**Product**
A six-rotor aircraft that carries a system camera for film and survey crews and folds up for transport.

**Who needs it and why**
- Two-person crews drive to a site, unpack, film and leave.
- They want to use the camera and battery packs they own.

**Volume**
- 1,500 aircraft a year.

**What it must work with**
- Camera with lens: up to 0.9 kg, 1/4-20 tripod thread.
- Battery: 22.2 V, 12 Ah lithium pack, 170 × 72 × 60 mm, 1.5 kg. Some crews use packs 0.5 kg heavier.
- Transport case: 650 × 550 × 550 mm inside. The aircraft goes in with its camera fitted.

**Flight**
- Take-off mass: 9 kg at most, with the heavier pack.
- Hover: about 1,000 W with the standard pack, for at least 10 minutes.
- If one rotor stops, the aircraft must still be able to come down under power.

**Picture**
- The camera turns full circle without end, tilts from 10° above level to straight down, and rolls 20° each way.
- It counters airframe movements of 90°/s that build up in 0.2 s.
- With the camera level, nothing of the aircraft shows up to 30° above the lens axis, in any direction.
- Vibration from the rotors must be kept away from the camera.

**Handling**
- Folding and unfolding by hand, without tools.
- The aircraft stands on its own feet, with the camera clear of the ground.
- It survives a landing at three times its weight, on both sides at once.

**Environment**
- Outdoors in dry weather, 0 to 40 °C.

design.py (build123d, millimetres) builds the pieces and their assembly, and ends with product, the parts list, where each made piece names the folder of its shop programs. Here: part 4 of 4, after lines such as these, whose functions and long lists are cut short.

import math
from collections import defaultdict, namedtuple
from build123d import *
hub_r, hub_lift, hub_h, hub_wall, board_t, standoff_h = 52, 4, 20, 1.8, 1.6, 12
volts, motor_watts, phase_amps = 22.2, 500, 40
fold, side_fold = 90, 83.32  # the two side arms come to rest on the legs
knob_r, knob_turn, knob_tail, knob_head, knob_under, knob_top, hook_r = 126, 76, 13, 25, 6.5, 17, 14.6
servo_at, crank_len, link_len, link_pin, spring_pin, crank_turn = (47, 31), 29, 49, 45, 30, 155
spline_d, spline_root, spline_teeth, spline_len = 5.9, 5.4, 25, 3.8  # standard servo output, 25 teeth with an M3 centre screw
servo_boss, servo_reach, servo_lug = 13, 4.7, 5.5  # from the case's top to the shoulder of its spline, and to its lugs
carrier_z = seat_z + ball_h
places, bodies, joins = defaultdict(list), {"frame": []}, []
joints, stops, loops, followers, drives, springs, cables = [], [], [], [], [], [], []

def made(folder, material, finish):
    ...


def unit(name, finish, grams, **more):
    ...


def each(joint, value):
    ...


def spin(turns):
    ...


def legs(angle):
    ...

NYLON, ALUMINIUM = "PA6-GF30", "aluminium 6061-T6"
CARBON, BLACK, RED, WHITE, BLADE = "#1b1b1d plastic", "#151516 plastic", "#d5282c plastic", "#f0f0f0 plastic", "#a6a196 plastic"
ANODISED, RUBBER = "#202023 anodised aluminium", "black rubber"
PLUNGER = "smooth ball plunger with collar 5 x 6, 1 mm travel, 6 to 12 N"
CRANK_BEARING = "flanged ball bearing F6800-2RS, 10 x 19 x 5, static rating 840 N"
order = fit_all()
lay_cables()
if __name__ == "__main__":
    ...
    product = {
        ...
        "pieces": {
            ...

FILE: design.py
            "Pan hub": made("pan_hub", ALUMINIUM, ANODISED),
            "Drop arm": made("drop_arm", ALUMINIUM, ANODISED),
            "Roll mount": made("roll_mount", ALUMINIUM, ANODISED),
            "Yoke bar": made("yoke_bar", ALUMINIUM, ANODISED),
            "Motor arm": made("motor_arm", ALUMINIUM, ANODISED),
            "Idler arm": made("idler_arm", ALUMINIUM, ANODISED),
            "Idler cap": made("idler_cap", "rubber EPDM", RUBBER),
            "Idler axle": made("idler_axle", ALUMINIUM, "aluminium"),
            "Motor cheek": made("motor_cheek", ALUMINIUM, ANODISED),
            "Idler cheek": made("idler_cheek", ALUMINIUM, ANODISED),
            "Cradle base": made("cradle_base", ALUMINIUM, ANODISED),
            "Camera slide": made("camera_slide", ALUMINIUM, ANODISED),
            "Motor stator": unit("frameless outrunner motor kit 41 x 14, 24 slots, 22 magnets, 400 rpm/V, 22.2 V 500 W", "copper", 72, material="steel"),
            "Magnet ring": unit("frameless outrunner motor kit 41 x 14, 24 slots, 22 magnets, 400 rpm/V, 22.2 V 500 W", "blackened steel", 32, material="steel"),
            "Joint stator": unit("frameless torque motor 50 x 10, 0.3 N m, 11 ohm, 24 V 12 W", "copper", 60, material="steel"),
            "Joint rotor": unit("frameless torque motor 50 x 10, 0.3 N m, 11 ohm, 24 V 12 W", "steel", 26, material="steel"),
            "Encoder ring": unit("diametral NdFeB ring magnet 20 x 12 x 4 on a brass hub", "steel", 7, material="steel"),
            "Servo case": unit("metal-geared servo 40 x 20, 6 V 6 W, 2 N m", ANODISED, 66, material="aluminium"),
            "Servo output": unit("metal-geared servo 40 x 20, 6 V 6 W, 2 N m", "steel", 4, material="steel", threads=[{"male": False, "d": 3, "pitch": 0.5, "from": [0, 0, -spline_len - servo_reach], "to": [0, 0, 3 - servo_reach]}]),
            "Slip ring case": unit("capsule slip ring 12 mm, 12 ways, 2 A each", BLACK, 5),
            "Slip ring rotor": unit("capsule slip ring 12 mm, 12 ways, 2 A each", BLACK, 2),
            "Slip ring coupling": unit("silicone tube 4 x 6, 6 long", "grey rubber", 0.1, material="silicone"),
            "Satellite disc": unit("satellite receiver with compass, 5 V 0.5 W", WHITE, 33),
            "Flight controller": unit("flight controller with radio receiver, 7.4 V 3 W", WHITE, 45),
            "Power unit": unit("power unit, 22.2 V to 7.4 V 3 A", WHITE, 40),
            "Inertial unit": unit("inertial unit with barometer, 5 V 1 W", "grey plastic", 60),
            "Retract controller": unit("retract controller with 6 V 5 A regulator", BLACK, 20),
            "Gimbal controller": unit("gimbal controller, 24 V 2 W", BLACK, 45),
            "Camera sensor": unit("six-axis inertial sensor, 5 V 0.1 W", BLACK, 4),
            "Battery": unit("lithium polymer battery 6S 22.2 V 12000 mAh 15C with protection and thermistor", "#d8d8d8 plastic", 1500),
            "Battery strap": unit("hook-and-loop strap 16 mm", "black fabric", 5, material="fabric"),
            "Main plug red": unit("anti-spark 7 mm bullet plug 150 A, shrouded pin, red", RED, 10, material="PA6"),
            "Main plug black": unit("7 mm bullet plug 150 A, sleeved socket, black", BLACK, 10, material="PA6"),
            "XT60 socket": unit("XT60 board socket 60 A", "yellow plastic", 4, material="brass"),
            "XT60 plug": unit("XT60 cable plug 60 A", "yellow plastic", 3),
            "Arm fuse": unit("low-profile blade fuse 30 A 32 V in board clips", "green plastic", 2, material="brass"),
            "Main fuse": unit("slow bolted fuse 200 A 32 V, with lugs and sleeve", BLACK, 20),
            "Phase socket": unit("3.5 mm bullet board socket 50 A", "brass", 0.5, material="brass"),
            "Phase plug": unit("3.5 mm bullet plug 50 A, angled and sleeved", BLACK, 0.7),
            "Lead tie": unit("cable tie 2.5 mm", BLACK, 0.1, material="PA6"),
            "Mast tie": unit("cable tie 2.5 mm", BLACK, 0.1, material="PA6"),
            "Camera body": unit("system camera with wide-angle lens and hood", "#1c1c1e plastic", 600, threads=[{"male": False, "d": 6.35, "pitch": 1.27, "from": [0, 0, 0], "to": [0, 0, 8]}]),
            "Lens": unit("system camera with wide-angle lens and hood", "#77746e paint", 210),
            "Lens glass": unit("system camera with wide-angle lens and hood", "#3d4a35 paint", 35, material="glass"),
            "Lens hood": unit("system camera with wide-angle lens and hood", BLACK, 15),
            "Camera plug": unit("angled micro HDMI plug", BLACK, 3),
            "Slide facing": unit("self-adhesive rubber pad 10 x 24 x 2, 40 Shore A", RUBBER, 0.5, material="rubber EPDM"),
            "Tripod screw 6.35x12": unit("knurled camera thumb screw 1/4-20 x 12", ANODISED, 7, material="aluminium", threads=[{"male": True, "d": 6.35, "pitch": 1.27, "from": [0, 0, 0], "to": [0, 0, -12]}]),
            "Hub spacer": unit("nylon spacer 2.7 x 6 x 4", "white plastic", 0.1, material="PA6"),
            "Hub standoff": unit("hexagon standoff M2.5 x 12", "aluminium", 0.5, material="aluminium", threads=[{"male": False, "d": 2.5, "pitch": 0.45, "from": [0, 0, 0], "to": [0, 0, standoff_h]}]),
            "Plunger case": unit(PLUNGER, "stainless steel", 0.4, material="stainless steel"),
            "Plunger ball": unit(PLUNGER, "stainless steel", 0.3, material="stainless steel"),
            "Bearing 684 outer ring": {"bought": "BEARING 684"},
            "Bearing 684 inner ring": {"bought": "BEARING 684"},
            "Bearing 6801 outer ring": {"bought": "BEARING 6801"},
            "Bearing 6801 inner ring": {"bought": "BEARING 6801"},
            "Bearing 626 outer ring": {"bought": "BEARING 626"},
            "Bearing 626 inner ring": {"bought": "BEARING 626"},
            "Crank bearing outer ring": unit(CRANK_BEARING, "stainless steel", 4, material="stainless steel"),
            "Crank bearing inner ring": unit(CRANK_BEARING, "stainless steel", 2, material="stainless steel"),
            "Motor clip": {"bought": "DIN6799 3.2"},
            "Joint clip": {"bought": "DIN6799 9"},
            "Joint shim": unit("shim washer 12 x 14 x 0.5", "steel", 0.2, material="steel"),
            "Blade sleeve": unit("flanged spacer sleeve 3.2 x 6 x 7", "stainless steel", 1.3, material="stainless steel"),
            "Blade washer": unit("nylon shim washer 6.2 x 11 x 0.5", "white plastic", 0.1, material="PA6"),
            "Wave washer": unit("light wave spring washer 6.4 x 11, 1 free, 30 N at 0.5", "stainless steel", 0.1, material="spring steel"),
            "Knob washer": unit("wide washer 3.2 x 12 x 0.8", "stainless steel", 0.7, material="stainless steel"),
            "Keeper washer": unit("wide washer ISO 7093, 3.2 x 9 x 0.8", "stainless steel", 0.4, material="stainless steel"),
            "Damper sleeve": unit("flanged spacer sleeve 3.2 x 4 x 5", "stainless steel", 0.3, material="stainless steel"),
            "Crank washer": unit("wide washer ISO 7093, 3.2 x 9 x 0.8", "stainless steel", 0.4, material="stainless steel"),
            "Washer M3": {"bought": "ISO7089 M3"},
            "Washer M4": {"bought": "ISO7089 M4"},
            "Washer M5": {"bought": "ISO7089 M5"},
            "Stop stud": {"bought": "ISO4762 M4x12", "finish": "stainless steel"},
            "Stop pin": {"bought": "ISO2338 3x16"},
            "Dowel": {"bought": "ISO2338 3x10"},
            "Cable bush 10": unit("nylon cable bush 10 x 4", BLACK, 0.1, material="PA6"),
            "Cable bush 10 long": unit("nylon cable bush 10 x 10", BLACK, 0.4, material="PA6"),
            "Cable bush 7": unit("nylon cable bush 7 x 6", BLACK, 0.1, material="PA6"),
            "Tube rivet": {"bought": "RIVET 3x30", "finish": "aluminium"},
            "Skid rivet": {"bought": "RIVET 3x23", "finish": "blackened steel"},
            "Link pin": {"bought": "ISO2338 5x36"},
            "Knee pin": {"bought": "ISO2338 4x45"},
            "Spring pin": {"bought": "ISO2338 3x36"},
            "Crank stub": {"bought": "ISO2338 6x10"},
            "Lock nut M3": {"bought": "ISO10511 M3"},
            "Lock nut M4": {"bought": "ISO10511 M4"},
            "Lock nut M5": {"bought": "ISO7040 M5"},
            "Tapping screw 2.9x9.5": {"bought": "TAPPING 2.9x9.5"},
            "Cap screw M2x6": {"bought": "ISO4762 M2x6", "finish": "blackened steel"},
            "Cap screw M2x12": {"bought": "ISO4762 M2x12", "finish": "blackened steel"},
            "Cap screw M2.5x8": {"bought": "ISO4762 M2.5x8", "finish": "stainless steel"},
            "Cap screw M2.5x10": {"bought": "ISO4762 M2.5x10"},
            "Cap screw M2.5x14": {"bought": "ISO4762 M2.5x14", "finish": "blackened steel"},
            "Cap screw M2.5x30": {"bought": "ISO4762 M2.5x30", "finish": "blackened steel"},
            "Cap screw M3x10": {"bought": "ISO4762 M3x10", "finish": "blackened steel"},
            "Cap screw M3x14": {"bought": "ISO4762 M3x14", "finish": "blackened steel"},
            "Cap screw M3x20": {"bought": "ISO4762 M3x20"},
            "Cap screw M3x22": {"bought": "ISO4762 M3x22"},
            "Cap screw M3x25": {"bought": "ISO4762 M3x25", "finish": "blackened steel"},
            "Cap screw M3x45": {"bought": "ISO4762 M3x45", "finish": "blackened steel"},
            "Cap screw M4x35": {"bought": "ISO4762 M4x35", "finish": "stainless steel"},
            "Cap screw M5x65": {"bought": "ISO4762 M5x65", "finish": "blackened steel"},
            "Button screw M2.5x6": {"bought": "ISO7380 M2.5x6", "finish": "blackened steel"},
            "Button screw M2.5x8": {"bought": "ISO7380 M2.5x8", "finish": "blackened steel"},
            "Button screw M3x8": {"bought": "ISO7380 M3x8", "finish": "blackened steel"},
            "Button screw M3x10": {"bought": "ISO7380 M3x10"},
            "Button screw M3x12": {"bought": "ISO7380 M3x12", "finish": "stainless steel"},
            "Button screw M3x25": {"bought": "ISO7380 M3x25", "finish": "stainless steel"},
        },
        "bodies": bodies, "joins": joins, "joints": joints, "stops": stops, "loops": loops, "followers": followers, "springs": springs, "drives": drives, "order": order,
        "cables": cables,
        "balances": True,
        "tools": [{"on": "Battery tray-1", "at": [0, 0, carrier_z], "payload_kg": 0.5}],
        "show": [
            {"move": {**spin(4), **legs(crank_turn / 2), "tilt": 35}, "seconds": 1.3, "steady": True},
            {"move": {**spin(8), **legs(crank_turn), "pan": 75, "tilt": 70, "roll": 15}, "seconds": 1.3, "steady": True},
            {"move": {**spin(11), "pan": -60, "tilt": -12, "roll": -15}, "seconds": 0.9, "steady": True},
            {"move": {**spin(19), **legs(0), "pan": 0, "tilt": 0, "roll": 0}, "seconds": 2.6, "steady": True},
            {"move": {**each("lock {}", knob_turn), **each("blade {}a", 90), **each("blade {}b", -90)}, "seconds": 0.7},
            {"move": {**each("fold {}", fold), "fold 1": side_fold, "fold 4": side_fold}, "seconds": 1.1}],
        "spec": {"grams": 7300, "volts": volts, "watts": 1000},
    }
